Flying schools and university laboratories need a motion flight simulator with a two-seat light-aircraft cabin. An instructor and a student sit side by side. They should feel the aircraft pitch, roll and rise, while the outside view stays in register with their seats. A lesson lasts up to an hour, and for much of it the cabin is held almost still under load.

The simulator stands in an ordinary dry, heated teaching room, on a floor that must not be drilled. People board from either side without a platform. An operator stands outside. If the power fails with people on board, the cabin must stay where it is. About six machines are built a year, each to order.

| Need | Target or limit |
|---|---|
| People on board | 2, together 200 kg |
| Accelerations to withstand | 1.5 g downward, 0.3 g horizontal |
| Pitch and roll, each from mid-position | at least 12° each way |
| Heave from mid-position | at least 120 mm each way |
| Pitch and roll rate | at least 20°/s |
| Picture ahead of the pilots | at least 1.3 m wide, 0.75 m high |
| Door sill above floor when parked | at most 0.65 m |
| Floor area, covered or swept | at most 3.8 m long, 3.4 m wide |
| Height, covered or swept | at most 3.0 m |
| Mass, empty | at most 800 kg |
| Supply | 400 V three-phase, 16 A socket, 7 kW |
| Emergency stop | for operator and pilots, to EN ISO 13850 |
| Loss of power | loaded cabin held in any position |

# The design

**What the cabin weighs on its drives**

I allow 180 kg for the cabin with seats, screen and projector. With two people that makes 380 kg, or 3.7 kN. At 0.3 g the horizontal load is 380 × 9.81 × 0.3 = 1.1 kN. Two people at 1.5 g put 3 kN on the seats.

**Hanging it, and from what**

| Choice | Alternative | Why the alternative loses |
|---|---|---|
| Cabin hung from above | Six-legged base under it | The sill lies about 270 mm above the keel. A 0.65 m sill leaves some 380 mm for base, joints and retracted legs, and six drives give surge and sway that nobody asked for |
| Cranks and rigid rods | Ropes and winches | A rope only pulls. At full roll the cabin's weight would slacken one of the rear ones |
| C-shaped gantry | Four-post portal | The screen sweeps about 3.0 m of width, so front posts must stand outside that or ahead of the screen |
| Tube cradle with a thin skin | Load-bearing shell | Belts, seats and controls put point loads into the skin |

**Four rods and one arm**

Rods alone would let the cabin swing fore and aft. A passive arm, hinged on the columns and 900 mm long, ends in a ball joint above the cabin. Hinge and ball leave four freedoms: heave, pitch, roll and yaw. Four driven rods take one each, so nothing is held twice and nothing binds.

The two front rods form a V down to eyes 150 mm apart. The two rear rods hang almost plumb to eyes 1040 mm apart. Opposing the front cranks also gives some yaw.

**Crank length, squeezed from both sides**

I keep the cranks within 45° of neutral. A 200 mm crank then moves its pin 200 × sin 45° = 141 mm. One of 160 mm would give 113 mm and miss the heave target.

At neutral the V carries about two thirds of the weight. Each front rod pulls 1.25 kN / 0.66 = 1.9 kN at a lever of 170 mm, which is 320 N m. Held 15° nose up, I estimate 2.3 kN and 390 N m. A 250 mm crank would raise that to about 490 N m.

| Drive | Needed | Given |
|---|---|---|
| Holding torque, front | 390 N m (estimate) | reducer 400; motor 4.8 × 121 × 0.8 = 465 |
| Torque at 1.5 g | 585 N m | 800 peak |
| Holding torque, rear, at full roll | up to (0.62 + 0.8 / 1.04) kN × 0.2 m = 280 N m | 400 N m |
| Crank speed | 145°/s | 3000 rpm / 121 = 149°/s |
| Tilting moment | 3.5 kN × 135 mm = 470 N m | 900 N m |
| Brake at the crank | 390 N m | 8 × 121 = 968 N m |

All four gearmotors are alike: a 1.5 kW permanent-magnet motor on a cycloidal reducer. The fan has its own motor, because the drive must cool while it holds still. Whether the windings stand an hour of that isn't shown: the motor's continuous standstill torque has to be had from its maker, and a heat run made under full load.

Four M10 screws at 75 N m clamp each crank with about 37 kN apiece. Their friction holds 4 × 37 × 0.15 × 28 mm, about 620 N m. A dowel carries the rest of the peak.

The rods are 25 × 2 stainless tube, 855 and 790 mm between ball centres. At 3.5 kN their 145 mm² see 24 MPa.

**An overhang that stays stiff**

At 1.5 g the rods bend the gantry's corner by 1.5 × (2.5 kN × 1.41 m + 1.24 kN × 0.81 m) = 6.8 kN m. Shared by two 100 × 100 × 8 columns, that is about 44 MPa at the pivot-sleeve holes. That is under a fifth of the steel's 235 MPa yield; the 8 mm wall and the boxed gussets are there for stiffness. Fatigue at the sleeves' welds is still to be calculated. I estimate about 10 mm of sag at the tip under the loaded cabin.

**Standing on an undrilled floor**

A 0.3 g sideways load acting 1.0 m up gives 1.1 kN m. Full roll moves the cabin's weight about 0.2 m sideways, another 0.8 kN m. The narrow base alone resists with 8.8 kN × 0.31 m = 2.7 kN m, which is too close. A bolted front extension and two rear outriggers put feet 850 and 990 mm from the middle, for about 8 kN m.

**Cabin and picture**

Two closed side frames of 60 × 30 × 3 tube surround the doors. Bearers between them carry floors, seats, shoulder belts and controls. Four M16 bolts hang this cradle from the roof frame.

The screen rides on a boom ahead of the nose and the projector on the roof frame, so the view stays in register. With a throw ratio of 0.55 and some 0.91 m of throw, the picture would be 1.66 m wide on a flat screen. The curved screen's edges come nearer to the lens, so there it is about 1.44 m wide.

**Making six a year**

| Pieces | Material | Process and what it asks |
|---|---|---|
| Gantry, base, arm, roof frame, cradle | mild steel S235 | sawn tube and laser-cut plate, welded; most cross members get a vent |
| Cranks | steel C45 | milled; both faces hold fits |
| Stand-offs, pivot pins | steel C45 | turned |
| Drive blocks, bearing housings | aluminium 6061-T6 | milled |
| Rods and tips | stainless steel 304 | sawn and turned, welded, polished |
| Shell | ABS, 5 mm (nose 4 mm) | vacuum formed; split into two sides, nose and roof so each leaves its tool |
| Screen, rear wall, door jambs | aluminium 5052-H32 | laser cut, then rolled or creased |
| Seat pans | aluminium 5052-H32 | laser cut, folded |
| Floor boards | plywood | laser cut |

Gearmotors, rod ends, spherical bearings, feet, controls, instruments, inverters and switchgear are bought.

**Cables and stopping**

Drive cables run in clips up one column and along its beam. A 45 mm conduit arches to the cabin with its slack lying on the roof. It carries projector power, data, earth and the stop loop.

One stop button is on the cabinet and one between the seats. Either makes the drives brake at once. After 0.3 s, safe torque off, contactors and spring brakes follow. Each brake lifts only through three switches in series, one of them closed only while its motor has torque.

**Assembly and service**

1. Weld and paint the gantry; bolt on the extension and outriggers; level the feet.
2. Build each drive on the bench and bolt it on top with four screws. It comes off the same way.
3. Fit the arm and the electrics.
4. Build the cabin round its cradle and bring it under the arm.
5. Bolt the rods to their cranks, then the rods and the arm's ball to the roof frame. Threaded ends set the rods' lengths.
6. Put up the fence, then test with ballast before anyone boards.

**Check against the brief**

| Target | Verdict |
|---|---|
| 200 kg on board | To be tested: 390 of 400 N m is an estimate with almost no margin |
| 1.5 g and 0.3 g | To be tested; rods and columns have static margin. Sums are still missing for the arm, roof frame and cradle, and for the front torque with 0.3 g on top of the 585 N m |
| Pitch, roll 12° | Met from a level cabin: 15°, limited by the controller; at mid-height the front cranks' travel ends nose-down pitch at 12 to 13° |
| Heave 120 mm | Met: about 138 mm |
| Rate 20°/s | Met: with only the rear cranks turning, at 45°, 25°/s in pitch and 39°/s in roll |
| Picture | Width met: about 1.44 m. Height to be tested: the screen has 0.885 m, but the projector's format decides how much is filled |
| Sill 0.65 m | Met: about 0.57 m, cranks fully down |
| Floor area | Met without the fence: about 3.35 × 3.0 m, with pitch, roll and yaw; still to be worked out with it |
| Height 3.0 m | Met: 2.66 m, rear cranks up |
| Mass 800 kg | Met without the fence, by estimate: 692 kg. That leaves 108 kg for the fence, still to be worked out; all to be weighed |
| Supply 7 kW | Met: lifting at 0.5 m/s and 1.5 g takes 3.5 kW into the reducers, other loads 0.9 kW, which leaves 2.6 kW for motor and inverter losses |
| Emergency stop | To be tested, once the stop circuit's performance level, at least PL c, has been worked out |
| Loss of power | To be tested; by their rating the brakes hold 2.5 times the estimated load |

Trade-offs and open hazards:

- Nothing counterbalances the cabin, so the front drives work near their rating. Their torque must be recalculated for every held position with the weighed cabin; above 400 N m they need larger reducers.
- Without end stops the rear cranks could run down to bottom centre. Each therefore has a stop block on its beam, with a buffer like the front ones that the crank meets at 47°. The buffer sits 10 mm outside the crank's middle plane, so that it screws in past the drive plate. I expect the cabin to meet nothing on the way down to it, and that must be tried.
- If a front crank overruns onto its buffer with the rear cranks up, I estimate 29 mm between keel and base, and 10 mm with the buffer pressed in. That can crush a foot, so a free-standing fence, with gates that open the stop loop, must keep people out of the sweep and leave the cabinet's stop button within the operator's reach. Its height and distance have to be worked out within 3.8 × 3.4 m.
- At full tilt the V's rod ends and the arm's eye clear their lugs by only about 1 mm, so those forks need checking after welding and painting. A rod end that pries on its lug can break, so the lugs must be welded further apart, with thicker shims and longer bolts. The gap, the room for it on the front bar and the bearings' 25° limit have to be worked out with the cranks on their buffers.

Fence and wider forks are not drawn yet. Without them guarding and fork clearance are missed, and each holds up release.

design.py (build123d, millimetres) builds the pieces and their assembly, and ends with product, the parts list, where each made piece names the folder of its shop programs. Its other words: bodies: what moves as one, the first standing still; joins: how the copies of a body hold; joints: a tree, each at 0 in the pose drawn; stops: copies that meet at the end of a range; loops: pins that close a linkage; couples: gears, screws, belts and cables; cables: drawn only; order: each copy with the way it comes from, and how far; show: about six seconds of the product at work; carries: the load of its use; yearly: how many are made in a year; spec: the ratings, loads, sizes and flows of such a product; drives: what moves each axis; tools: tool points with their payload; unit: two parts of one bought reducer or screw. Part 1 of 5:

FILE: design.py
"""Four-crank motion flight simulator: a two-seat cabin hung under a C-shaped gantry."""
from collections import namedtuple
from functools import cache, partial
from math import acos, asin, atan, atan2, cos, degrees, hypot, radians, sin, tan

from build123d import *


X, Y, Z = Vector(1, 0, 0), Vector(0, 1, 0), Vector(0, 0, 1)
LOW, HIGH = (Align.CENTER, Align.CENTER, Align.MIN), (Align.CENTER, Align.CENTER, Align.MAX)
Section = namedtuple("Section", "w h wall r")  # w lies in the plane of the mitres
Member = namedtuple("Member", "section length start end place")
Fold = namedtuple("Fold", "path thickness radius width")


def frame(at, x, z):
    return Plane(origin=tuple(Vector(at)), x_dir=tuple(Vector(x)), z_dir=tuple(Vector(z))).location


def way(place, direction=Z):
    """A direction of a piece, as placed."""
    return (place * Pos(direction)).position - place.position


def facing(at, z):
    """The place of a round piece."""
    return Plane(origin=tuple(Vector(at)), z_dir=tuple(Vector(z))).location


def pair(place):
    """Left and right places of a piece that is symmetric about its own XY plane."""
    at, x, y = (Vector(v.X, -v.Y, v.Z) for v in (place.position, way(place, X), way(place, Y)))
    return [place, frame(at, x, x.cross(y))]


def member(section, a, b, normal, start=None, end=None):
    """A sawn tube from a to b. Its mitres lie about normal; start and end are the normals of its end faces."""
    run = Vector(b) - Vector(a)
    place = frame(a, run, normal)
    mitres = [round(degrees(atan(-Vector(n).dot(way(place, Y)) / Vector(n).dot(way(place, X)))), 3) if n else 0 for n in (start, end)]
    return Member(section, round(run.length, 3), *mitres, place)


def slope(angle):
    """The direction that runs forward and rises by an angle."""
    return Vector(-cos(radians(angle)), 0, sin(radians(angle)))


# ---- Tube sections
T100, T100X40, T80X40, T60X80 = Section(100, 100, 5, 10), Section(40, 100, 3, 6), Section(80, 40, 3, 6), Section(60, 80, 4, 8)
T60X40, T60X30, T50, T40, T30 = Section(60, 40, 3, 6), Section(60, 30, 3, 6), Section(50, 50, 3, 6), Section(40, 40, 3, 6), Section(30, 30, 3, 5)
T100_HEAVY = T100._replace(wall=8)  # hot-finished (EN 10210), for the columns and their knees
ALU50, ALU40, ALU25 = Section(50, 50, 3, 0), Section(40, 40, 4, 0), Section(25, 25, 3, 0)
CAP_T, LEAD_IN = 3, 0.5
EDGE_BREAK = 0.3  # on cut edges that a hand meets: milled on cranks and blocks, filed on sheet and tube
RivetNut = namedtuple("RivetNut", "d body neck length")  # with a countersunk head, flush in a 3 mm wall
M4_NUT, M6_NUT, RIVET_SINK = RivetNut(4, 6, 4.5, 10.5), RivetNut(6, 9, 6, 14), 0.75

# ---- Base and gantry: x = 0 at the columns' rear faces
TUBE, FRAME_HALF, CLEARANCE, TOP_Z = T100.w, 415, 40, 2400
SIDE_Y, INNER_Y, COLUMN_X = FRAME_HALF - TUBE / 2, FRAME_HALF - TUBE, -TUBE / 2
BASE_Z, BASE_TOP, BEAM_Z, SOFFIT_Z = CLEARANCE + TUBE / 2, CLEARANCE + TUBE, TOP_Z - TUBE / 2, TOP_Z - TUBE
BASE_FRONT_X, RUNG_X, RUNG_Z, FRONT_FOOT_Y = -1610, -980, 110, 265
KNEE_Z, KNEE_ANGLE, KNEE_TIE_AT = 2090, 44, 295
KNEE_LOW = Vector(COLUMN_X, -SIDE_Y, KNEE_Z)
KNEE_HIGH = KNEE_LOW + slope(KNEE_ANGLE) * ((BEAM_Z - KNEE_Z) / sin(radians(KNEE_ANGLE)))
HEAD_X, HEAD_HALF, HEAD_MITRE = -1280, 578, 30
HEAD_END = Vector(0, -cos(radians(HEAD_MITRE)), -sin(radians(HEAD_MITRE)))
GUSSET_T, GUSSET_LOW_Z, GUSSET_FRONT_X, GUSSET_TIP, GUSSET_R, STRIP_T, STRIP_ANGLE = 4, 1930, -470, 5, 560, 3, 52
GUSSET_GAP = TUBE - 2 * T100.r - 2 * GUSSET_T
BRACE_FOOT_X, BRACE_HEAD_Z = -525, 510
SOFFIT_T, SOFFIT_REAR_X = 2, -480
PANEL_RAIL_X, PANEL_RAIL_ZS, PANEL_SCREW_Y = -70, (1920, 1225, 735, 365), 260
FOOT_H, FOOT_D, FOOT_SOLE_T, FOOT_STUD, FOOT_PAD_T = 20, 60, 3, 66, 12  # levelling feet M12 on rubber soles

# ---- Outriggers
NOSE_BAR_X, NOSE_BAR_HALF, NOSE_TOP_HALF, NOSE_TOP_MITRE = -2420, 830, 715, 35
EXTENSION_GAP = 6  # a side, between the two weldments
EXTENSION_Y, EXTENSION_END_X, DIAGONAL_X, DIAGONAL_Y = FRAME_HALF + EXTENSION_GAP + T100X40.w / 2, -1400, -1960, 795
LOW_Z = CLEARANCE + T40.h / 2
LUG_T, LUG_W, LUG_BOLT_Y, LUG_BOLT_PITCH, LUG_SLOT, M10_WASHER_T = 10, 84, 479, 50, (19, 12), 2
OUTRIGGER_Y, OUTRIGGER_Z, STRUT_FOOT_Y, STRUT_Z, STRUT_PLATE_T, STRUT_PAD_T, STRUT_BOLT_X = 970, 75, 925, 505, 6, 12, 32

# ---- Drives. A drive's frame: origin on the output axis at the block's face, +z out of it, +y up
BLOCK_W, BLOCK_T, BLOCK_CORNER_R, BLOCK_BORE, BLOCK_PCD, BLOCK_FOOT = 150, 50, 0.5, 90, 122, (58, 13)
SOLE_T, DRIVE_PLATE_T, SOLE_W, SOLE_L, SOLE_BOLTS, SOLE_SINK_R = 10, 12, 210, 130, (184, 90), 9.2
CHEEK_T, CHEEK_L, CHEEK_SCREW_Y = 6, 115, 45
AXIS_Z = TOP_Z + DRIVE_PLATE_T + SOLE_T + BLOCK_W / 2
FRONT_FACE_X, FRONT_DRIVE_Y, REAR_DRIVE_X, REAR_FACE_Y = -1360, 510, -660, 425  # the far drives mirror the near ones
RATIO, FLANGE_Z, FLANGE_D, PILOT_D, FLANGE_SCREW, DOWEL_X, DOWEL_D = 121, 5, 76, 24, 20, 28, 8
DOWEL_L, DOWEL_PROUD, DOWEL_HOLE_DEPTH = 30, 10, 12  # dowel ISO 2338 8 m6 x 30
DOWEL_SEAT_D, DOWEL_SLIP_D = DOWEL_D - 0.02, DOWEL_D + 0.04  # pressed into the crank, it slips into the output flange
MOTOR_FACE_Z, MOTOR_D, COWL_Z, MOTOR_END_Z, BOX_TOP = -105, 130, -235, -400, 100
CRANK_R, CRANK_T, CRANK_W, CRANK_TAIL, CRANK_TIP_R = 200, 25, 64, 38, 22
STANDOFF_L, STANDOFF_D, STANDOFF_FOOT_D, SPIGOT_D, SPIGOT_L, WEDGE_WASHER_T = 54, 34, 2 * CRANK_TIP_R, 22, 5, 3.4
FRONT_NEUTRAL, REAR_NEUTRAL, CRANK_SWING = -18, 0, 45  # the controller also keeps the cabin's pitch and roll within 15 degrees
BUFFER_SWING, BUFFER_AT, BUFFER_D, BUFFER_H, BUFFER_STUD, STOP_BLOCK = 47, 125, 50, 30, 28, (40, 50, 75)  # a crank that overruns meets a buffer
REAR_BUFFER_ASIDE = 10  # outward from the rear crank's middle plane, so that the buffer screws in past the drive plate

# ---- Rods and their ends (M16, bore 16, necked ball)
BALL_D, BALL_W, BALL_NECK, EYE_D, EYE_W, STUD_L, JAM_AT, JAM_H = 34, 28, 22, 45, 14, 66, 34, 8
EYE_SHIM_D, EYE_SHIM_T = 26, 3  # picked to fill the welded gap between the ears
ROD_D, ROD_WALL, FRONT_ROD_L, REAR_ROD_L, TIP_COLLAR, TIP_SPIGOT = 25, 2, 855, 790, 14, 18
TIP_AT = JAM_AT + JAM_H
PIN_Z = FLANGE_Z + CRANK_T + STANDOFF_L + BALL_W / 2

# ---- Swing arm
PIVOT, ARM_ANGLE, BALL = Vector(-35, 0, 1640), 25, Vector(-905, 0, 1870)
ARM_CHEEK_Y, ARM_CHEEK_T, ARM_CHEEK_W, ARM_CHEEK_L = 430, 10, 70, 200
ARM_TIE_AT, ARM_KNEE_AT, ARM_ROOT_Y, ARM_KNEE_Y, ARM_KNEE_HALF = 165, 700, 385, 58, 100
POST_W, POST_T, POST_H = 50, 30, 76
ARM_EYE_T, ARM_EYE_R, ARM_EYE_HEEL, EYE_RING_D, EYE_LIP = 12, 27, 75, 40, 1  # a plate under the arm's tip houses the cabin's ball
PIN_COLLAR_D, HOUSING_W, HOUSING_T, HOUSING_R, HOUSING_LIP_D, HOUSING_BOLTS, PIN_CAP_T = 26, 60, 16, 8, 31, 44, 3
PIN_D, BEARING_D, BEARING_W, INNER_W, INNER_BALL_D = 20, 35, 12, 16, 29  # spherical plain bearing GE 20 (ISO 12240-1)
INNER_PROUD = (INNER_W - BEARING_W) / 2
BEARING_FIT = 0.01  # interference on the pin and in the housing
SLEEVE_D, SLEEVE_PROUD, PIN_SHIM_T = 30, 3, 1  # the shims are picked to suit the welded arm's width
SLEEVE_L, PIN_SEAT_Y = TUBE + 2 * SLEEVE_PROUD, FRAME_HALF + SLEEVE_PROUD + PIN_SHIM_T
PIN_COLLAR_L = ARM_CHEEK_Y + ARM_CHEEK_T / 2 - INNER_PROUD - PIN_SEAT_Y

# ---- The cabin's attitude
PITCH, ROLL = -10, -5
CABIN = Pos(BALL) * Rot(0, PITCH, 0) * Rot(ROLL, 0, 0)

# ---- Cabin shell, in the cabin's frame: origin at the swing arm's ball, level, nose toward -x
SKIN, NOSE_SKIN = 5, 4
KEEL_DRAFT, BOND = 2, 0.18  # BOND: the glue line between the shell's parts
# Stations: x, keel, half width, height of the widest line, crown, fullness above and below
HULL = [
    (-1505, -1180, 300, -1010, -850, 2.6, 3.2),
    (-1490, -1226, 350, -1008, -803, 2.6, 3.2),
    (-1455, -1272, 398, -1000, -748, 2.7, 3.2),
    (-1400, -1305, 433, -990, -692, 2.8, 3.3),
    (-1300, -1332, 463, -970, -622, 2.9, 3.4),
    (-1150, -1350, 490, -935, -525, 3.0, 3.5),
    (-1020, -1359, 507, -900, -430, 3.1, 3.6),
    (-850, -1363, 524, -860, -290, 3.5, 3.7),
    (-700, -1361, 535, -820, -165, 4.0, 3.8),
    (-560, -1353, 541, -790, -105, 4.1, 3.9),
    (-250, -1323, 547, -740, -90, 3.6, 4.1),
    (0, -1291, 546, -700, -85, 3.3, 4.3),
    (280, -1245, 540, -660, -80, 3.2, 4.4),
]
FIREWALL_X, NOSE_SEAM_X, ROOF_SEAM_Z = HULL[0][0], -980, -290
LAP_TOP_Z, LAP_BELOW = ROOF_SEAM_Z + 40, 150  # each side rises inside the roof's rim
LAP_NOTCH = [(150, ROOF_SEAM_Z - 1, 8), (300, ROOF_SEAM_Z - 1, 0), (300, -200, 0), (150, -200, 0)]
# Straps back the seams inside, and let them open to suit the welded cradle: each is what lies in a box (x, y, z)
STRAP_T, STRAP_HALF = 3, 30
SEAM_XS = (NOSE_SEAM_X - STRAP_HALF, NOSE_SEAM_X + STRAP_HALF)
KEEL_STRAP = ((SEAM_XS[1] + 5, 10), (-STRAP_HALF, STRAP_HALF), (-1400, -1252))
BELLY_STRAP, PILLAR_STRAP = (SEAM_XS, (-600, 600), (-1400, -1175)), (SEAM_XS, (-600, -415), (-695, -560))
WAIST_X, WAIST_Z, WAIST_HALF, UPPER_LEAN, LOWER_LEAN = 226, -620, 541, 4, 16  # the rear wall's crease and its two facets
DOOR_R, JAMB_T, JAMB_Y, JAMB_ENDS = 165, 3, 445, (40, 250)  # the door's returned edge is a rolled aluminium strip
DOOR = [(-545, -342, 60), (138, -342, 45), (0, -1090, DOOR_R), (-1460, -1158, DOOR_R)]  # x, z, corner radius
WINDSCREEN = [(-630, -210, 0), (-1200, -722, 250), (-1335, -775, 45), (-1335, -400, 0), (-1000, -210, 0)]
ROOF_FRONT_X, ROOF_TOP_Z, ROOF_HALF, ROOF_EDGE_R, ROOF_FRONT_R, ROOF_REAR_R = -745, -140, 505, 30, 110, 38
WALL_T, WALL_TOP_Z, WALL_BEND_R = 2, -178, 3
TUNNEL_TOP_Z, TUNNEL_LOW_Z, TUNNEL_HALF, TUNNEL_DEPTH, TUNNEL_SKIN = -660, -1270, 160, 250, 3


def wall_x(z):
    """Where the rear wall's inner face lies at a height."""
    return WAIST_X - abs(z - WAIST_Z) * tan(radians(UPPER_LEAN if z > WAIST_Z else LOWER_LEAN))


# ---- Roof frame, in the cabin's frame
RAIL_Y, RAIL_T, RAIL_HOLE_D, RAIL_HOLE_Z, RAIL_HOLE_X, RAIL_HOLE_PITCH, RAIL_HOLES = 510, 6, 48, -178, -570, 70, 10
RAIL_OUTLINE = [(-765, -58, 4), (-765, -160, 10), (-665, -165, 30), (-645, -240, 22), (190, -240, 28), (200, -128, 4), (-640, -128, 20), (-655, -58, 4)]
FRONT_BAR, REAR_BAR, REAR_BAR_HALF, SPINE_Z = (-700, -95), (180, -100), 546, -90
RAIL_BLOCK_T, RAIL_BLOCK_L, RAIL_BLOCK_H, RAIL_SCREW_PITCH, RAIL_BLOCKS = 10, 110, 40, 40, ((-700, -125), (145, -145))
FRONT_BAR_TOP, BAR_HOLE_Y, BAR_HOLE_PITCH = FRONT_BAR[1] + T60X80.h / 2, 520, 26
HANGER_XS, HANGER_Z, HANGER_HALF, HANGER_STUB_D, HANGER_WASHER_T, ROOF_HOLE_D = (-620, 148), -215, 465, 40, 6, 45
V_EYE, REAR_EYE, EAR_T, EAR_R = (FRONT_BAR[0] + 6, 75, 0), (125, 520, REAR_BAR[1]), 6, 20
V_LEAN = 10  # the V's lugs lean with its rods
EAR_Y = BALL_W / 2 + EYE_SHIM_T + EAR_T / 2
SHELF_T, SHELF_L, SHELF_W, SHELF_Z, PROJECTOR_X = 4, 250, 240, -68, -885
JUNCTION_X, CABIN_EARTH_X = -545, -410

# ---- Cradle inside the shell: two closed side frames round the doors, with bearers between them
RING_Y, RING_FRONT_X, RING_KNEE_Z, SILL_Z, ROOF_TUBE_L, RING_OFF_WALL = 410, -1200, -860, -1170, 800, 1
RING_DEPTH, BEARER_OFF = RING_OFF_WALL + T60X30.w / 2, (T60X30.w - T30.w) / 2
RING_INNER_Y, RING_OUTER_Y = RING_Y - T60X30.h / 2, RING_Y + T60X30.h / 2
ROOF_FALL = degrees(asin((T40.h + T60X30.w) / 2 / (HANGER_XS[1] - HANGER_XS[0])))  # from the rear bolt to under the front hanger: no tube crosses over the seats
BEARER_XS, BEARER_Z, BEARER_HALF = (-1042, -430, -55), SILL_Z - (T60X30.w + T30.h) / 2, 407
WALL_BEARER_ZS, BACK_BEARER_Z = (-1050, -700), -780
THRESHOLD_Y, THRESHOLD_FROM, THRESHOLD_L, BRACKET_T, BRACKET_H, BRACKET_PITCH = 468, 140, 790, 6, 55, 320
FLOOR_T, FLOOR_XS, FLOOR_W, FLOOR_WASHER_T = 12, (-1120, -30), 356, 1.6
FLOOR_Z = BEARER_Z + T30.h / 2 + FLOOR_T
CONSOLE_W, CONSOLE_T, CONSOLE_Z, CONSOLE_POST_T, CABIN_STOP_X, THROTTLE_X, THROTTLE_SCREW = 50, 6, -1060, 20, -180, -330, 48
SEAT_Y, SEAT_W, SEAT_T, SEAT_FRONT_X, SEAT_BACK_L, SEAT_BEND_R, SEAT_SCREW_Y = (RING_INNER_Y + CONSOLE_W / 2) / 2, 360, 3, -460, 600, 6, 110
SQUAB_L, BACKREST_L, CUSHION_T, HEADREST, HEADREST_Z, PAD_L, PAD_T = 380, 540, 45, (220, 260, 60), -340, 260, 15
HARNESS_Y, HARNESS_Z, BUSH_D, ANCHOR_T, WEBBING_T = 90, -550, 20, 3, 2
STICK_X, STICK_CRANK, STICK_SWING, PEDAL_X, PEDAL_Y, PEDAL_SLIDE, PEDAL_SWING, THROTTLE_SWING = -530, 110, 15, -960, 75, 80, 15, 30
BOOM_Z, BOOM_PLATE, BOOM_PLATE_T, BOOM_BOLTS, BOOM_SLEEVE_D, NOSE_HOLE_D = -930, 110, 8, 84, 16, 22

# ---- Instrument panel and screen, in the cabin's frame
DASH_X, DASH_T, DASH_HALF, DASH_TOP_Z, DASH_LOW_Z, DASH_R, DASH_SCREW_ZS = -1027, 5, 450, -612, -925, 660, (-680, -800)
LARGE_DIALS, SMALL_DIALS = [(y, z) for y in (-272, -180) for z in (-768, -860)], [(-360, -850), (205, -715), (215, -788), (290, -788)]
LARGE_DIAL_D, SMALL_DIAL_D, RADIO, DASH_LAMP, LAMP_D, LAMP_L = 80, 57, (130, -880), (-60, -770), 12, 25
VISOR_T, VISOR_REAR_X, VISOR_FRONT_X, VISOR_ANGLES = 2, -1000, -1280, (31, 23)
SCREEN_R, SCREEN_T, SCREEN_H, SCREEN_ANGLE, SCREEN_FOOT, SCREEN_LEAN = 2100, 1.5, 885, 44, (-1898, 0, -872), 3

# ---- Electrics between the columns; places are (y, z)
PLATE_X, PLATE_T, PLATE_HALF, PLATE_ZS = PANEL_RAIL_X + T40.w / 2, 4, 299, (715, 1960)
PLATE_FACE = PLATE_X + PLATE_T
DRIVE_YS = (-150, -50, 50, 150)
Module = namedtuple("Module", "w h d places")
INVERTER = Module(92, 150, 100, [(y, 1775) for y in DRIVE_YS])
RESISTOR = Module(40, 133, 20, [(y, z) for y in (275, 228) for z in (1620, 1800)])  # 165 over its tabs, beside the inverters' air stream
CONTROLLER = Module(150, 100, 85, [(-45, 1402)])
SUPPLY = Module(120, 85, 105, [(130, 1208)])
DIN_W, DIN_H, DIN_T, DIN_L, DIN_Y, DIN_ZS, DIN_SCREW_PITCH = 35, 7.5, 1, 400, -40, (1000, 850), 175  # top-hat rails TH 35 (EN 60715) for what follows
LATCH_T, LATCH_ROOT, LATCH_BARB = 1.5, 24, 0.7
BREAKER = Module(72, 85, 72, [(-190, DIN_ZS[0])])
RCD = Module(72, 85, 72, [(-110, DIN_ZS[0])])
CONTACTOR = Module(55, 85, 95, [(y, DIN_ZS[0]) for y in (-20, 45)])
SAFETY_RELAY = Module(45, 100, 110, [(115, DIN_ZS[0])])
TERMINALS = Module(200, 50, 45, [(-110, DIN_ZS[1])])
HUB = Module(50, 100, 30, [(0, -760)])  # on the dash post
CHOKE_Z, DUCT_ZS, DUCT_L, TAB = 1615, (1510, 1297), 520, 8
BOARD_AT, BOARD_W, BOARD_H, BOARD_T, BOARD_HOLE_D, BOARD_POST = (150, 1402), 130, 90, 1.6, 3.2, 10
BOARD_HOLES = [(x, y) for x in (-60, 0, 60) for y in (-40, 40)]
BRAKE_PITCH, SUPPLY_PLUG_X, ENABLE_PLUG_Y, LINK_PLUG_Y = 22, -25, -17, 13
CABINET_HALF, CABINET_ZS, CABINET_X, CABINET_T, CABINET_FLANGE, CABINET_SCREW_Y = 272, (760, 1170), 120, 1.5, 27, 290
STOP_AT, BUTTONS_AT, BUTTON_HOLE, LAMP_AT = (235, 1025), [(235, 1092), (-190, 1085)], 22.3, (-190, 1025)
CABLE_SLOT, CABINET_EARTH, GANTRY_EARTH = 40, (900, 35), (660, 21)  # behind the cabinet's floor; earth points as z, depth
WAY_D, MOTOR_WAYS, SIGNAL_WAY, EARTH_AT = 25, [(y + 25, 1552) for y in DRIVE_YS], (65, 1468), (225, 850)
CLIP_D, SMALL_CLIP_D, CLIP_W, CLIP_T, CLIP_TAB, STUD_FLANGE_T = 45, 30, 15, 2.5, 12, 1  # the drives' cables run in clips on the far column, the knee's tie and the far beam
BUNDLE_X, BUNDLE_Y, BUNDLE_Z, LANE, COLUMN_CLIP_ZS, BEAM_CLIP_XS = -98, 270, TOP_Z + 12, 9.5, (1610, 1820), (-880, -1060)
CONDUIT_D, GLAND_D, GLAND_AT, JUNCTION_GLAND = 45, 50, (-250, 1775), (70, -75, 32)
LEAD_GLANDS = [*[((-70, s * 101, 33), -X) for s in (-1, 1)], ((0, -120, 35), -Y)]  # on the junction box: two for the projector, one for the loom
Grip = namedtuple("Grip", "d y z depth turn")
MAINS_GRIP, FEED_GRIP, GRIP_SCREW = Grip(14, -150, 795, 22, 0), Grip(9, -180, 1130, 20, 90), 18
SENSOR_SCREW_PITCH, SENSOR_Y, SENSOR_WAY = 24, 403, (-585, 290)
SENSOR_HEAD_AT, SENSOR_HEAD_R, SENSOR_AIM = (0, SENSOR_Y - SIDE_Y, 20), 9, 30  # the heads look forward of plumb, at the cabin's roof
SOCKET_Y, SOCKET_X, SOCKET_ZS = 80, 43, (-234, -202, -170)  # on the motor's terminal box: power, encoder, brake
MAINS_PLUG, NETWORK_PLUG = (200, 130, 30), (215, 440, 5)
TRAY_T, TRAY_Z, TRAY_HALF, TRAY_X, COMPUTER, COMPUTER_Y = 3, 395, 285, 105, (140, 440, 285), -45
TRAY_EARTH = (55, 235)  # x, y

# ---- Sawn members of the frame (the left one of each pair)
BASE_CORNER = Vector(BASE_FRONT_X, -SIDE_Y, BASE_Z)
BASE_RAIL = member(T100, BASE_CORNER, (-TUBE, -SIDE_Y, BASE_Z), Z, start=X - Y)
BASE_FRONT = member(T100, BASE_CORNER, (BASE_FRONT_X, SIDE_Y, BASE_Z), Z, X - Y, X + Y)
CROSS_TUBE = member(T100, (0, -INNER_Y, 0), (0, INNER_Y, 0), Z)
RUNG = member(T80X40, (RUNG_X, -INNER_Y, RUNG_Z), (RUNG_X, INNER_Y, RUNG_Z), Z)
COLUMN = member(T100_HEAVY, (COLUMN_X, -SIDE_Y, CLEARANCE), KNEE_LOW, -Y, end=Z + slope(KNEE_ANGLE))
KNEE = member(T100_HEAVY, KNEE_LOW, KNEE_HIGH, Y, Z + slope(KNEE_ANGLE), slope(KNEE_ANGLE) - X)
BEAM = member(T100, KNEE_HIGH, (HEAD_X + TUBE / 2, -SIDE_Y, BEAM_Z), Y, start=slope(KNEE_ANGLE) - X)
HEAD_BEAM = member(T100, (HEAD_X, -HEAD_HALF, BEAM_Z), (HEAD_X, HEAD_HALF, BEAM_Z), X, HEAD_END, (0, -HEAD_END.Y, HEAD_END.Z))
BRACE_Y = -(FRAME_HALF - T100.r - T40.h / 2)
KNEE_BRACE = member(T40, (BRACE_FOOT_X, BRACE_Y, BASE_TOP), (-TUBE, BRACE_Y, BRACE_HEAD_Z), Y, Z, X)
PANEL_RAIL = member(T40, (PANEL_RAIL_X, -INNER_Y, 0), (PANEL_RAIL_X, INNER_Y, 0), X)
EXTENSION_RAIL = member(T100X40, (NOSE_BAR_X + T40.w / 2, -EXTENSION_Y, BASE_Z), (EXTENSION_END_X, -EXTENSION_Y, BASE_Z), Z)
NOSE_BAR = member(T40, (NOSE_BAR_X, -NOSE_BAR_HALF, LOW_Z), (NOSE_BAR_X, NOSE_BAR_HALF, LOW_Z), Z)
NOSE_TOP_Z, NOSE_TOP_END = CLEARANCE + T40.h + T60X40.w / 2, Vector(0, -cos(radians(NOSE_TOP_MITRE)), sin(radians(NOSE_TOP_MITRE)))
NOSE_TOP = member(T60X40, (NOSE_BAR_X, -NOSE_TOP_HALF, NOSE_TOP_Z), (NOSE_BAR_X, NOSE_TOP_HALF, NOSE_TOP_Z), X, NOSE_TOP_END, (0, -NOSE_TOP_END.Y, NOSE_TOP_END.Z))
DIAGONAL = member(T40, (NOSE_BAR_X + T40.w / 2, -DIAGONAL_Y, LOW_Z), (DIAGONAL_X, -EXTENSION_Y - T100X40.w / 2, LOW_Z), Z, X, Y)
STRUT_Y = FRAME_HALF + STRUT_PAD_T + STRUT_PLATE_T
OUTRIGGER = member(T40, (COLUMN_X, -STRUT_Y, OUTRIGGER_Z), (COLUMN_X, -OUTRIGGER_Y, OUTRIGGER_Z), Z)
STRUT = member(T40, (COLUMN_X, -STRUT_Y, STRUT_Z), (COLUMN_X, -STRUT_FOOT_Y, OUTRIGGER_Z + T40.h / 2), X, Y, Z)

# ---- Sawn members of the swing arm
ARM_UP = slope(ARM_ANGLE + 90)


def on_arm(along, y):
    return PIVOT + slope(ARM_ANGLE) * along + Y * y


ARM_TIE = member(T50, on_arm(ARM_TIE_AT, ARM_CHEEK_T / 2 - ARM_CHEEK_Y), on_arm(ARM_TIE_AT, ARM_CHEEK_Y - ARM_CHEEK_T / 2), ARM_UP)
ARM_LEG = member(T50, on_arm(ARM_TIE_AT + T50.w / 2, -ARM_ROOT_Y), on_arm(ARM_KNEE_AT - T50.w / 2, -ARM_KNEE_Y), ARM_UP, slope(ARM_ANGLE), slope(ARM_ANGLE))
ARM_KNEE = member(T50, on_arm(ARM_KNEE_AT, -ARM_KNEE_HALF), on_arm(ARM_KNEE_AT, ARM_KNEE_HALF), ARM_UP)
ARM_NOSE_ROOT = on_arm(ARM_KNEE_AT + T50.w / 2, 0)
ARM_NOSE = member(T50, ARM_NOSE_ROOT, (BALL.X + POST_T / 2, 0, ARM_NOSE_ROOT.Z), Y, start=slope(ARM_ANGLE))
ARM_EYE_H = ARM_NOSE_ROOT.Z - T50.h / 2 - BALL.Z

# ---- Sawn members of the roof frame, cradle and screen
ROOF_FRONT_BAR = member(T60X80, (FRONT_BAR[0], RAIL_BLOCK_T - RAIL_Y, FRONT_BAR[1]), (FRONT_BAR[0], RAIL_Y - RAIL_BLOCK_T, FRONT_BAR[1]), Z)
ROOF_REAR_BAR = member(T50, (REAR_BAR[0], -REAR_BAR_HALF, REAR_BAR[1]), (REAR_BAR[0], REAR_BAR_HALF, REAR_BAR[1]), Z)
SPINE = member(T60X30, (FRONT_BAR[0] + T60X80.w / 2, 0, SPINE_Z), (REAR_BAR[0] - T50.w / 2, 0, SPINE_Z), Z)
HANGER = member(T40, (0, -HANGER_HALF, 0), (0, HANGER_HALF, 0), X)
BEARER = member(T30, (0, -BEARER_HALF, 0), (0, BEARER_HALF, 0), X, Y + Z, Y - Z)
WALL_BEARER = member(T30, (0, -RING_INNER_Y, 0), (0, RING_INNER_Y, 0), Z)
DASH_POST = member(T60X30, (BEARER_XS[0], 0, BEARER_Z + T30.h / 2), (BEARER_XS[0], 0, DASH_TOP_Z - 30), X)
NOSE_BEARER = member(T60X30, (RING_FRONT_X, -RING_INNER_Y, BOOM_Z), (RING_FRONT_X, RING_INNER_Y, BOOM_Z), X)
NOSE_STUB = member(T50, (RING_FRONT_X - T60X30.h / 2, 0, BOOM_Z), (FIREWALL_X + SKIN + BOOM_PLATE_T, 0, BOOM_Z), Z)
DOOR_HEAD, DOOR_NAPE, DOOR_HEEL, DOOR_TOE = (Vector(x, 0, z) for x, z, _ in DOOR)
DOOR_SILL = (DOOR_TOE - DOOR_HEEL).normalized()
THRESHOLD = member(T30, *[DOOR_HEEL + DOOR_SILL * (THRESHOLD_FROM + along) + DOOR_SILL.cross(Y) * (T30.w / 2) - Y * THRESHOLD_Y for along in (0, THRESHOLD_L)], Y)
SCREEN = Pos(SCREEN_FOOT) * Rot(0, -SCREEN_LEAN, 0)
RIB_R = SCREEN_R + SCREEN_T + ALU25.w / 2
MAST_X = -SCREEN_T - ALU25.w - ALU40.w / 2
MAST_TOP = (SCREEN * Pos(MAST_X, 0, SCREEN_H)).position
MAST_FOOT = MAST_TOP - way(SCREEN) * ((MAST_TOP.Z - BOOM_Z - ALU50.h / 2) / cos(radians(SCREEN_LEAN)))
MAST = member(ALU40, MAST_FOOT, MAST_TOP, Y, start=Z)
BOOM = member(ALU50, (FIREWALL_X - BOOM_PLATE_T, 0, BOOM_Z), (round(MAST_FOOT.X) - 30, 0, BOOM_Z), Z)
STILE = member(ALU25, (0, 0, ALU25.h), (0, 0, SCREEN_H - ALU25.h), X)


def behind_wall(depth, z):
    """The place, leaning as the lower facet does, a depth in front of the rear wall."""
    return Pos(wall_x(z) - depth / cos(radians(LOWER_LEAN)), 0, z) * Rot(0, LOWER_LEAN, 0)


RING_TOP = Vector(HANGER_XS[1], 0, HANGER_Z)
RING = [RING_TOP + slope(-ROOF_FALL) * ROOF_TUBE_L, *[Vector(RING_FRONT_X, 0, z) for z in (RING_KNEE_Z, SILL_Z)], *[behind_wall(RING_DEPTH, z).position for z in (SILL_Z, WAIST_Z)], RING_TOP]
RING_MITRES = [(RING[k] - RING[k - 1]).normalized() + (RING[(k + 1) % 6] - RING[k]).normalized() for k in range(6)]
PILLAR, TOE_POST, SILL, HEEL_POST, SHOULDER_POST, ROOF_TUBE = (member(T60X30, RING[k], RING[(k + 1) % 6], Y, RING_MITRES[k], RING_MITRES[(k + 1) % 6]) for k in range(6))
SEAT_BACK = behind_wall(RING_DEPTH + T60X30.w / 2, FLOOR_Z)  # the heel of the seat pan
BACK_BEARER = behind_wall(RING_DEPTH + BEARER_OFF, BACK_BEARER_Z)
SHOULDER_UP = way(SHOULDER_POST.place, X)
HARNESS_BEARER = frame(RING[4] + SHOULDER_UP * ((HARNESS_Z - WAIST_Z) / SHOULDER_UP.Z), SHOULDER_UP, SHOULDER_UP.cross(Y))


# ---- Features that many pieces share
def sawn(tube):
    """A length of square or rectangular tube along x, with its mitres."""
    (w, h, wall, r), spare = tube.section, 2 * tube.section.w
    with BuildPart() as part:
        with BuildSketch(Plane.YZ.offset(-spare)):
            RectangleRounded(w, h, r) if r else Rectangle(w, h)
            RectangleRounded(w - 2 * wall, h - 2 * wall, r - wall, mode=Mode.SUBTRACT) if r else Rectangle(w - 2 * wall, h - 2 * wall, mode=Mode.SUBTRACT)
        extrude(amount=tube.length + 2 * spare)
        split(bisect_by=Plane((0, 0, 0), z_dir=(1, -tan(radians(tube.start)), 0)), keep=Keep.TOP)
        split(bisect_by=Plane((tube.length, 0, 0), z_dir=(1, -tan(radians(tube.end)), 0)), keep=Keep.BOTTOM)
    return part.part


def drilled(tube, holes, wall=1):
    """A sawn tube with holes (x, y, d) through its upper (1) or lower (-1) wall, or both (0)."""
    with BuildPart() as part:
        add(sawn(tube))
        for x, y, d in holes:
            with Locations((x, y, wall * tube.section.h / 2)):
                Cylinder(d / 2, 2 * tube.section.wall + 4 if wall else 2 * tube.section.h, mode=Mode.SUBTRACT)
    return part.part


def for_rivet_nuts(tube, *seats):
    """A sawn tube with countersunk holes for rivet nuts (x, y, nut, wall)."""
    with BuildPart() as part:
        add(sawn(tube))
        for x, y, size, wall in seats:
            with Locations(facing((x, y, wall * tube.section.h / 2), Z * wall)):
                CounterSinkHole(size.body / 2, size.body / 2 + RIVET_SINK, tube.section.wall + 2, 90)
    return part.part


def rounded_outline(corners):
    """A face through corners (u, v, radius)."""
    with BuildSketch() as outline:
        Polygon(*[c[:2] for c in corners], align=None)
        for u, v, radius in corners:
            if radius:
                fillet(outline.vertices().sort_by_distance((u, v, 0))[0], radius)
    face = outline.face()
    return face if face.normal_at().Z > 0 else -face


def oblong(w, h, r=0, at=(0, 0)):
    return [(at[0] + u * w / 2, at[1] + v * h / 2, r) for u, v in ((-1, -1), (1, -1), (1, 1), (-1, 1))]


def grid(w, h, at=(0, 0)):
    return [c[:2] for c in oblong(w, h, 0, at)]


def plate(corners, thickness, holes=()):
    """A flat piece about its middle plane, with holes (u, v, d)."""
    with BuildPart() as part:
        with BuildSketch():
            add(rounded_outline(corners))
            for u, v, d in holes:
                with Locations((u, v)):
                    Circle(d / 2, mode=Mode.SUBTRACT)
        extrude(amount=thickness / 2, both=True)
    return part.part


def turned(profile):
    """A piece revolved about z from its half section (r, z)."""
    with BuildPart() as part:
        with BuildSketch(Plane.XZ):
            Polygon(*profile, align=None)
        revolve(axis=Axis.Z)
    return part.part


def ring(inner, outer, z0, z1):
    return turned([(inner / 2, z0), (outer / 2, z0), (outer / 2, z1), (inner / 2, z1)])


def folded(path, thickness, radius, width):
    """A strip folded along its middle line path (x, z), with that inside radius, as wide as width along y."""
    with BuildPart() as part:
        with BuildSketch(Plane.XZ):
            points = [Vector(p) for p in path]
            runs = [(b - a).normalized() for a, b in zip(points, points[1:])]
            sides = []
            for side in (1, -1):
                edge = []
                for point, a, b in zip(points, [runs[0], *runs], [*runs, runs[-1]]):
                    corner, turn = point + Z.cross(a + b) * (side * thickness / 2 / (1 + a.dot(b))), side * a.cross(b).Z
                    edge.append((corner.X, corner.Y, 0 if abs(turn) < 1e-9 else radius + thickness * (turn < 0)))
                sides += edge[::side]
            add(rounded_outline(sides))
        extrude(amount=width / 2, both=True)
    return part.part


def curved(radius, thickness, angle, width):
    """A rolled sheet about z, its inside of that radius, spread evenly to both sides of +x."""
    with BuildPart() as part:
        with BuildSketch(Plane.XZ.rotated((0, 0, -angle / 2))):
            with Locations((radius + thickness / 2, 0)):
                Rectangle(thickness, width)
        revolve(axis=Axis.Z, revolution_arc=angle)
    return part.part


def rims(part, axis=Axis.Z):
    """The outlines of a piece's two end faces along an axis."""
    return [edge for end in (0, -1) for edge in part.faces().sort_by(axis)[end].outer_wire().edges()]


def deburred(sheet, thickness, open_holes=()):
    """A sheet with its outline broken on both sides, and so its holes of the sizes in open_holes."""
    with BuildPart() as part:
        add(sheet)
        sides = {}
        for face in part.faces():
            for edge in face.edges():
                sides.setdefault(edge, []).append(face)
        square = [edge for edge, faces in sides.items() if faces[0].normal_at(edge @ 0.5).get_angle(faces[-1].normal_at(edge @ 0.5)) > 45]
        chamfer([edge for edge in square if (round(2 * edge.radius, 1) in open_holes if edge.is_closed else abs(edge.length - thickness) > 0.1)], EDGE_BREAK)
    return part.part


# ---- Base and gantry
def make_base_rail():
    return sawn(BASE_RAIL)


def make_base_front():
    return drilled(BASE_FRONT, [(SIDE_Y + s * FRONT_FOOT_Y, 0, 14) for s in (-1, 1)], -1)  # room for the feet's studs


def make_cross_tube():
    return drilled(CROSS_TUBE, [(INNER_Y, 0, 6.5)])  # vent for welding


def make_rung():
    return drilled(RUNG, [(INNER_Y, 0, 6.5)], -1)  # vent


def make_column():
    return drilled(COLUMN, [(PIVOT.Z - CLEARANCE, COLUMN_X - PIVOT.X, SLEEVE_D)], 0)


SLEEVE = [(PIN_D / 2, 0), (SLEEVE_D / 2 - 0.6, 0), (SLEEVE_D / 2 - 0.1, LEAD_IN), (SLEEVE_D / 2 - 0.1, SLEEVE_L - LEAD_IN), (SLEEVE_D / 2 - 0.6, SLEEVE_L), (PIN_D / 2, SLEEVE_L)]


def make_pivot_sleeve():
    with BuildPart() as sleeve:
        add(turned(SLEEVE))
        with Locations((0, 0, SLEEVE_L)):
            CounterSinkHole(PIN_D / 2, PIN_D / 2 + LEAD_IN, 2, 90)
    return sleeve.part


def make_knee():
    return sawn(KNEE)


SENSOR_SCREWS = [(REAR_DRIVE_X + k * SENSOR_SCREW_PITCH / 2, s * SIDE_Y) for s in (-1, 1) for k in (-1, 1)]


def make_beam():
    with BuildPart() as beam:
        add(sawn(BEAM))
        with Locations(*[BEAM.place.inverse() * facing((x, y, SOFFIT_Z), -Z) for x, y in SENSOR_SCREWS[:2]]):
            Cylinder(2.5, 20, mode=Mode.SUBTRACT)  # M5 for the height sensor
    return beam.part


def make_head_beam():
    return drilled(HEAD_BEAM, [(HEAD_HALF, 0, 6.5)])  # vent


def make_head_cap():
    return plate(oblong(TUBE - 4, 110, 8), CAP_T)


def gusset_arc():
    """The ends of the gusset's curved edge, and its centre, as (x, z)."""
    a, b = Vector(-TUBE - GUSSET_TIP, GUSSET_LOW_Z), Vector(GUSSET_FRONT_X, SOFFIT_Z - GUSSET_TIP)
    return a, b, (a + b) / 2 + Z.cross(b - a).normalized() * (GUSSET_R ** 2 - (b - a).length ** 2 / 4) ** 0.5


def make_gusset():
    a, b, centre = gusset_arc()
    low = (-TUBE, KNEE_Z - TUBE / 2 * tan(radians(45 - KNEE_ANGLE / 2)))
    high = (KNEE_HIGH.X - TUBE / 2 * tan(radians(KNEE_ANGLE / 2)), SOFFIT_Z)
    with BuildPart() as gusset:
        with BuildSketch():
            with BuildLine():
                Polyline(*[Vector(p) - centre for p in (a, (-TUBE, GUSSET_LOW_Z), low, high, (GUSSET_FRONT_X, SOFFIT_Z), b)])
                RadiusArc(b - centre, a - centre, GUSSET_R)
            make_face()
        extrude(amount=GUSSET_T / 2, both=True)
    return gusset.part


def make_gusset_strip():
    return curved(GUSSET_R, STRIP_T, STRIP_ANGLE, GUSSET_GAP)


def make_knee_brace():
    return sawn(KNEE_BRACE)


def make_soffit():
    front, back, wide, half = HEAD_X - TUBE / 2 + 6, HEAD_X + TUBE / 2 - 6, HEAD_HALF - 35, FRAME_HALF - 6
    left = [(front, -wide, 4), (back, -wide, 4), (back, -half, 4), (SOFFIT_REAR_X, -half, 4)]
    holes = [*[(x - HEAD_X, y, 6) for x, y in SENSOR_SCREWS], *[(SENSOR_WAY[0] - HEAD_X, s * SENSOR_WAY[1], WAY_D) for s in (-1, 1)]]
    return deburred(plate([(x - HEAD_X, y, r) for x, y, r in left + [(x, -y, r) for x, y, r in left[::-1]]], SOFFIT_T, holes), SOFFIT_T)


def make_drive_plate():
    return plate(oblong(SOLE_W, SOLE_L, 6), DRIVE_PLATE_T, [(*p, 8) for p in grid(*SOLE_BOLTS)])


def make_panel_rail():
    return for_rivet_nuts(PANEL_RAIL, *[(INNER_Y + s * PANEL_SCREW_Y, 0, M6_NUT, 1) for s in (-1, 1)])


def make_foot_pad():
    return plate(oblong(TUBE - 4, TUBE - 4, 8), FOOT_PAD_T, [(0, 0, 12)])


LUG_HOLES = [(FRAME_HALF + LUG_W / 2 - LUG_BOLT_Y, s * LUG_BOLT_PITCH / 2) for s in (-1, 1)]


def make_lug():
    return plate(oblong(LUG_W, TUBE, 0), LUG_T, [(*p, 11) for p in LUG_HOLES])


# ---- Outriggers
def make_extension_lug():
    with BuildPart() as lug:
        add(plate(oblong(LUG_W - EXTENSION_GAP, TUBE, 4, (-EXTENSION_GAP / 2, 0)), LUG_T))
        with BuildSketch(), Locations(*LUG_HOLES):
            SlotOverall(*LUG_SLOT)
        extrude(amount=LUG_T, both=True, mode=Mode.SUBTRACT)
    return lug.part


def make_extension_rail():
    return drilled(EXTENSION_RAIL, [(100, 0, 6.5)], -1)  # vent


def make_nose_bar():
    return drilled(NOSE_BAR, [(NOSE_BAR_HALF, 0, 6.5)], -1)  # vent


def make_nose_top():
    return drilled(NOSE_TOP, [(NOSE_TOP_HALF, 0, 6.5)], -1)  # vent


def make_nose_cap():
    return plate(oblong(T60X40.h - 2, 68, 4), CAP_T)


def make_diagonal():
    return sawn(DIAGONAL)


def make_foot_block():
    with BuildPart() as block:
        Box(T40.w, T40.w, T40.h)
        Cylinder(6, T40.h, mode=Mode.SUBTRACT)  # M12
    return block.part


def make_outrigger():
    return drilled(OUTRIGGER, [(100, 0, 6.5)], -1)  # vent


def make_strut():
    return sawn(STRUT)


def strut_flange(thickness, hole):
    return plate(oblong(TUBE - 6, 76, 6), thickness, [(s * STRUT_BOLT_X, 0, hole) for s in (-1, 1)])


def make_strut_plate():
    return strut_flange(STRUT_PLATE_T, 11)


def make_strut_pad():
    return strut_flange(STRUT_PAD_T, 10)  # M10


# ---- Drive mounts and cranks
BLOCK_SCREWS = [(BLOCK_PCD / 2 * cos(radians(a)), BLOCK_PCD / 2 * sin(radians(a))) for a in (22.5 + 45 * k for k in range(8))]
BLOCK_FEET = grid(2 * BLOCK_FOOT[0], 2 * BLOCK_FOOT[1], (0, -BLOCK_T / 2))  # x, z
BLOCK_SINK, BLOCK_TAP_DEPTH, CHEEK_TAP_DEPTH = 9, 20, 12
CRANK_SCREWS = grid(2 * FLANGE_SCREW, 2 * FLANGE_SCREW)


def block_outline():
    return rounded_outline(oblong(BLOCK_W, BLOCK_W, BLOCK_CORNER_R))


def make_drive_block():
    with BuildPart() as block:
        extrude(block_outline(), BLOCK_T, dir=(0, 0, -1))
        chamfer(rims(block), EDGE_BREAK)
        Hole(BLOCK_BORE / 2)
        chamfer([edge for edge in block.edges() if edge.is_closed], LEAD_IN)
        with Locations(*BLOCK_SCREWS):
            CounterBoreHole(4.5, 7, BLOCK_SINK)
        with Locations(*[facing((x, -BLOCK_W / 2, z), -Y) for x, z in BLOCK_FEET]):
            Hole(4, BLOCK_TAP_DEPTH)  # M8
        with Locations(*[facing((s * BLOCK_W / 2, y, -BLOCK_T / 2), X * s) for s in (-1, 1) for y in (0, CHEEK_SCREW_Y)]):
            Hole(3, CHEEK_TAP_DEPTH)  # M6 for the cheeks
    return block.part


def make_sole():
    with BuildPart() as sole:
        add(plate(oblong(SOLE_W, SOLE_L, 6), SOLE_T, [(*p, 9) for p in grid(*SOLE_BOLTS)]))
        with Locations(*[facing((x, -z - SOLE_L / 2, -SOLE_T / 2), -Z) for x, z in BLOCK_FEET]):
            CounterSinkHole(4.5, SOLE_SINK_R, counter_sink_angle=90)
    return sole.part


def make_drive_cheek():
    return plate(oblong(CHEEK_L, BLOCK_W, 3, (CHEEK_L / 2, 0)), CHEEK_T, [(BLOCK_T / 2, y, 6.6) for y in (0, CHEEK_SCREW_Y)])


def crank_outline():
    with BuildSketch() as outline:
        with BuildLine():
            Polyline((CRANK_R, CRANK_TIP_R), (CRANK_TAIL, CRANK_W / 2), (-CRANK_TAIL, CRANK_W / 2), (-CRANK_TAIL, -CRANK_W / 2), (CRANK_TAIL, -CRANK_W / 2), (CRANK_R, -CRANK_TIP_R))
            ThreePointArc((CRANK_R, -CRANK_TIP_R), (CRANK_R + CRANK_TIP_R, 0), (CRANK_R, CRANK_TIP_R))
        make_face()
        fillet(outline.vertices().group_by(Axis.X)[0], 4)
    return outline.face()


def make_crank():
    with BuildPart() as crank:
        extrude(crank_outline(), CRANK_T, dir=(0, 0, 1))
        chamfer(rims(crank), EDGE_BREAK)
        with Locations((0, 0, CRANK_T)):
            with Locations(*CRANK_SCREWS):
                Hole(5.5)
            with Locations((CRANK_R, 0)):
                Hole(8)  # M16 under the stand-off's seat
                CounterSinkHole(SPIGOT_D / 2, SPIGOT_D / 2 + LEAD_IN, SPIGOT_L + 1, 90)
        for x, d in ((0, PILOT_D), (DOWEL_X, DOWEL_SEAT_D)):
            with Locations(facing((x, 0, 0), -Z)):
                CounterSinkHole(d / 2, d / 2 + LEAD_IN, counter_sink_angle=90)
    return crank.part


def make_crank_dowel():
    with BuildPart() as dowel:
        Cylinder(DOWEL_D / 2, DOWEL_L, align=LOW)
        chamfer(dowel.edges().filter_by(GeomType.CIRCLE), DOWEL_D / 10)
    return dowel.part


STANDOFF = [(8.25, -SPIGOT_L), (SPIGOT_D / 2 - 0.5, -SPIGOT_L), (SPIGOT_D / 2 - 0.02, 0.5 - SPIGOT_L), (SPIGOT_D / 2 - 0.02, 0), (STANDOFF_FOOT_D / 2, 0), (STANDOFF_FOOT_D / 2, 6),
            (STANDOFF_D / 2, 14), (STANDOFF_D / 2, STANDOFF_L - 16), (BALL_NECK / 2 + 1, STANDOFF_L), (8.25, STANDOFF_L)]


def make_stand_off():
    return turned(STANDOFF)


BUFFER_OUT = HEAD_X - TUBE / 2 - FRONT_FACE_X + FLANGE_Z + CRANK_T / 2  # from the head beam to the crank's middle plane
REAR_BUFFER_OUT = REAR_FACE_Y - FRAME_HALF + FLANGE_Z + CRANK_T / 2 + REAR_BUFFER_ASIDE  # from the beam's outer face to the buffer's axis


def stop_block(out):
    with BuildPart() as block:
        Box(*STOP_BLOCK[:2], STOP_BLOCK[2] + out - BUFFER_OUT, align=LOW)
        with Locations(facing((STOP_BLOCK[0] / 2, 0, out), X)):
            Hole(5)  # M10
    return block.part


def make_stop_block():
    return stop_block(BUFFER_OUT)


def make_rear_stop_block():
    return stop_block(REAR_BUFFER_OUT)


def make_crank_buffer():
    return turned([(0, -BUFFER_STUD), (5, -BUFFER_STUD), (5, 0), (BUFFER_D / 2, 0), (BUFFER_D / 2, BUFFER_H - 2), (BUFFER_D / 2 - 2, BUFFER_H), (0, BUFFER_H)])


# ---- Gearmotor, bought as a unit: lobes, eccentrics and windings are plain rings
def make_reducer_case():
    spigot = BLOCK_BORE / 2 - 0.02
    with BuildPart() as case:
        add(turned([(42, -6), (spigot - 1, -6), (spigot, -7), (spigot, -BLOCK_T), (72.5, -BLOCK_T), (72.5, -72), (70, -73), (70, -90), (72.5, -91), (72.5, -99), (66, MOTOR_FACE_Z),
                    (18, MOTOR_FACE_Z), (18, -94), (56, -94), (56, -57), (40, -57), (40, -38), (36, -38), (36, -36), (40, -36), (40, -15), (42, -15)]))
        with Locations(*[(x, y, -BLOCK_T) for x, y in BLOCK_SCREWS]):
            Hole(4, 18)
    return case.part


def make_reducer_output():
    with BuildPart() as output:
        add(turned([(0, FLANGE_Z + 6), (PILOT_D / 2 - 1, FLANGE_Z + 6), (PILOT_D / 2 - 0.02, FLANGE_Z + 5), (PILOT_D / 2 - 0.02, FLANGE_Z), (FLANGE_D / 2, FLANGE_Z), (FLANGE_D / 2, -16),
                    (24.97, -16), (24.97, -58), (50, -58), (50, -69), (0, -69)]))
        with Locations(*[(x, y, FLANGE_Z) for x, y in CRANK_SCREWS]):
            Hole(5, 18)
        with Locations((DOWEL_X, 0, FLANGE_Z)):
            CounterSinkHole(DOWEL_SLIP_D / 2, DOWEL_SLIP_D / 2 + LEAD_IN, DOWEL_HOLE_DEPTH, 90)
        with Locations((0, 0, -69)), PolarLocations(36, 8):
            Cylinder(6, 23, align=HIGH)  # the carrier's pins
    return output.part


def make_cycloid_discs():
    with BuildPart() as discs:
        add(turned([(17.5, -70), (55, -70), (55, -80), (48, -80), (48, -82), (55, -82), (55, -92), (17.5, -92)]))
        with PolarLocations(36, 8):
            Cylinder(6, 200, mode=Mode.SUBTRACT)
    return discs.part


def make_reducer_cam():
    return ring(15, 34, -100, -71)


def make_output_bearing():
    """Taper roller bearing 32010, 50 x 80 x 20; two stand back to back."""
    return turned([(25, 0), (31, 0), (31, 1), (38, 4.5), (40, 4.5), (40, 20), (35, 20), (35, 19), (28, 19), (28, 20), (25, 20)])


def make_output_seal():
    return turned([(FLANGE_D / 2 - 0.6, -11), (39.5, -6), (42, -6), (42, -14), (40.5, -14), (40.5, -9), (FLANGE_D / 2 - 0.6, -12)])  # its lip is pressed on the flange


def make_motor_housing():
    with BuildPart() as housing:
        add(turned([(17.5, MOTOR_FACE_Z), (60, MOTOR_FACE_Z), (60, -114), (50, -118), (50, -126), (62, -132), (62, -142), (56, -142), (56, -228), (63.5, -228), (63.5, -250),
                    (17.5, -250), (17.5, -238), (51, -238), (51, -134), (42, -122), (17.5, -122)]))
        with Locations((0, 0, -185)), PolarLocations(60, 30):
            Box(10, 2.5, 86)  # fins
        with Locations((0, 0, -239)), PolarLocations(60, 30, 6):
            Box(8, 8, 22, mode=Mode.SUBTRACT)  # the fan's air leaves the cowl between them
        with Locations((0, 54, -186)):
            Box(70, 20, 84, align=(Align.CENTER, Align.MIN, Align.CENTER))
        with Locations((0, 68, -207)):
            Box(2 * SOCKET_X, BOX_TOP - 76, 122, align=(Align.CENTER, Align.MIN, Align.CENTER))  # terminal box
        with Locations((0, BOX_TOP - 4, -207)):
            Box(90, 8, 126)  # its lid
        with Locations(*[facing((x, BOX_TOP, z), Y) for x, z in grid(72, 108, (0, -207))]):
            Cylinder(4, 3, align=LOW)  # the lid's screws
        with Locations(*[facing((s * SOCKET_X, SOCKET_Y, z), X * s) for s in (-1, 1) for z in SOCKET_ZS]):
            Cylinder(10, 12, align=LOW)  # cable sockets
            Cylinder(7, 12, align=LOW, mode=Mode.SUBTRACT)
    return housing.part


def make_motor_stator():
    return turned([(30.5, -150), (33, -150), (33, -137), (47, -137), (47, -150), (51, -150), (51, -220), (47, -220), (47, -233), (33, -233), (33, -220), (30.5, -220)])


def make_motor_rotor():
    return turned([(0, -73), (7.5, -73), (7.5, -102), (7.47, -102), (7.47, -123), (10, -123), (10, -150), (30, -150), (30, -220), (10, -220), (10, -237), (7.47, -237), (7.47, -335), (0, -335)])


def make_motor_fan():
    """It has a motor of its own, and cools at standstill too."""
    with BuildPart() as fan:
        add(ring(118, 127, -378, -350))
        with Locations((0, 0, -364)):
            Cylinder(22, 28)
            with PolarLocations(38, 7):
                Box(38, 2, 24, rotation=(35, 0, 0))  # blades
        with Locations((0, 0, -351)), PolarLocations(40, 4):
            Box(42, 5, 2)  # struts
    return fan.part


def make_motor_bearing():
    return turned([(7.5, 0), (10.7, 0), (10.7, 0.5), (14.5, 0.5), (14.5, 0), (17.5, 0), (17.5, 11), (14.5, 11), (14.5, 10.5), (10.7, 10.5), (10.7, 11), (7.5, 11)])


def make_motor_brake():
    return turned([(20, -250), (51.5, -250), (51.5, -256), (40, -256), (40, -262), (51.5, -262), (51.5, -293), (8, -293), (8, -256), (20, -256)])


def make_motor_encoder():
    return turned([(8, -293), (22, -293), (22, -299), (29, -299), (29, -335), (8, -335)])


def make_motor_cowl():
    with BuildPart() as cowl:
        add(turned([(63.5, COWL_Z), (MOTOR_D / 2, COWL_Z), (MOTOR_D / 2, MOTOR_END_Z + 20), (61, MOTOR_END_Z + 7), (52, MOTOR_END_Z), (0, MOTOR_END_Z), (0, MOTOR_END_Z + 1.5),
                    (51.5, MOTOR_END_Z + 1.5), (59.8, MOTOR_END_Z + 8), (63.5, MOTOR_END_Z + 20)]))
        with Locations(*[(x, y, MOTOR_END_Z) for x in range(-42, 43, 12) for y in range(-42, 43, 12) if hypot(x, y) < 45]):
            Box(9, 9, 6, mode=Mode.SUBTRACT)  # air grille
    return cowl.part


# ---- Rods
def make_rod_end():
    with BuildPart() as body:
        Cylinder(EYE_D / 2, EYE_W, rotation=(90, 0, 0))
        fillet(body.edges().filter_by(GeomType.CIRCLE), 2)
        add(turned([(0, -18), (7, -18), (8, -26), (8, 1 - STUD_L), (7, -STUD_L), (0, -STUD_L)]))
        Sphere(BALL_D / 2 + 0.03, mode=Mode.SUBTRACT)
    return body.part


def make_rod_ball():
    with BuildPart() as ball:
        Sphere(BALL_D / 2)
        Cylinder(BALL_NECK / 2, BALL_D)
        Cylinder(BALL_D, BALL_W, mode=Mode.INTERSECT)
        Cylinder(8.01, BALL_D, mode=Mode.SUBTRACT)
    return ball.part


def rod_tube(length):
    return ring(ROD_D - 2 * ROD_WALL, ROD_D, TIP_AT + TIP_COLLAR, length - TIP_AT - TIP_COLLAR)


def make_front_rod():
    return rod_tube(FRONT_ROD_L)


def make_rear_rod():
    return rod_tube(REAR_ROD_L)


ROD_TIP = [(8, 0), (ROD_D / 2 - 1, 0), (ROD_D / 2, 1), (ROD_D / 2, TIP_COLLAR), (ROD_D / 2 - ROD_WALL - 0.15, TIP_COLLAR), (ROD_D / 2 - ROD_WALL - 0.15, TIP_COLLAR + TIP_SPIGOT - 0.5),
           (ROD_D / 2 - ROD_WALL - 0.65, TIP_COLLAR + TIP_SPIGOT), (8, TIP_COLLAR + TIP_SPIGOT)]  # tapped M16


def make_rod_tip():
    return turned(ROD_TIP)


# ---- Swing arm
def make_arm_cheek():
    half = ARM_CHEEK_W / 2
    return plate([(-half, -half, 8), (ARM_CHEEK_L, -half, 4), (ARM_CHEEK_L, half, 4), (-half, half, 8)], ARM_CHEEK_T, [(0, 0, HOUSING_LIP_D), *[(*p, 6) for p in grid(HOUSING_BOLTS, HOUSING_BOLTS)]])


def make_arm_tie():
    return drilled(ARM_TIE, [(ARM_TIE.length / 2, 0, 6.5)], -1)  # vent


def make_arm_leg():
    return sawn(ARM_LEG)


def make_arm_knee():
    return drilled(ARM_KNEE, [(ARM_KNEE_HALF, 0, 6.5)], -1)  # vent


def make_arm_nose():
    return sawn(ARM_NOSE)


def make_tube_cap():
    return plate(oblong(T50.w - 2, T50.h - 2, 5), CAP_T)


def make_arm_post():
    with BuildPart() as post:
        Box(POST_T, POST_W, POST_H, align=LOW)
        with Locations((0, 0, POST_H)):
            Hole(8, 30)  # M16
    return post.part


ARM_EYE_OUTLINE = [(-POST_T / 2, ARM_EYE_H, 0), (-ARM_EYE_R, 10, ARM_EYE_R), (-ARM_EYE_R, -ARM_EYE_R, ARM_EYE_R), (13, -ARM_EYE_R, ARM_EYE_R), (ARM_EYE_HEEL, ARM_EYE_H - 6, 0), (ARM_EYE_HEEL, ARM_EYE_H, 0)]


def make_arm_eye():
    with BuildPart() as eye:
        add(plate(ARM_EYE_OUTLINE, ARM_EYE_T))
        with Locations(*[facing((0, 0, s * ARM_EYE_T / 2), Z * s) for s in (-1, 1)]):
            CounterSinkHole(EYE_RING_D / 2, EYE_RING_D / 2 + EYE_LIP, counter_sink_angle=90)
    return eye.part


def make_eye_ring():
    """Its two lips are staked over the eye's chamfers."""
    seat, half = EYE_RING_D / 2, ARM_EYE_T / 2
    with BuildPart() as race:
        add(turned([(0, -half), (seat + EYE_LIP, -half), (seat, EYE_LIP - half), (seat, half - EYE_LIP), (seat + EYE_LIP, half), (0, half)]))
        Sphere(BALL_D / 2 + 0.03, mode=Mode.SUBTRACT)
    return race.part


PIN_TAP_DEPTH, PIN_L = 18, PIN_SHIM_T + SLEEVE_L - 2
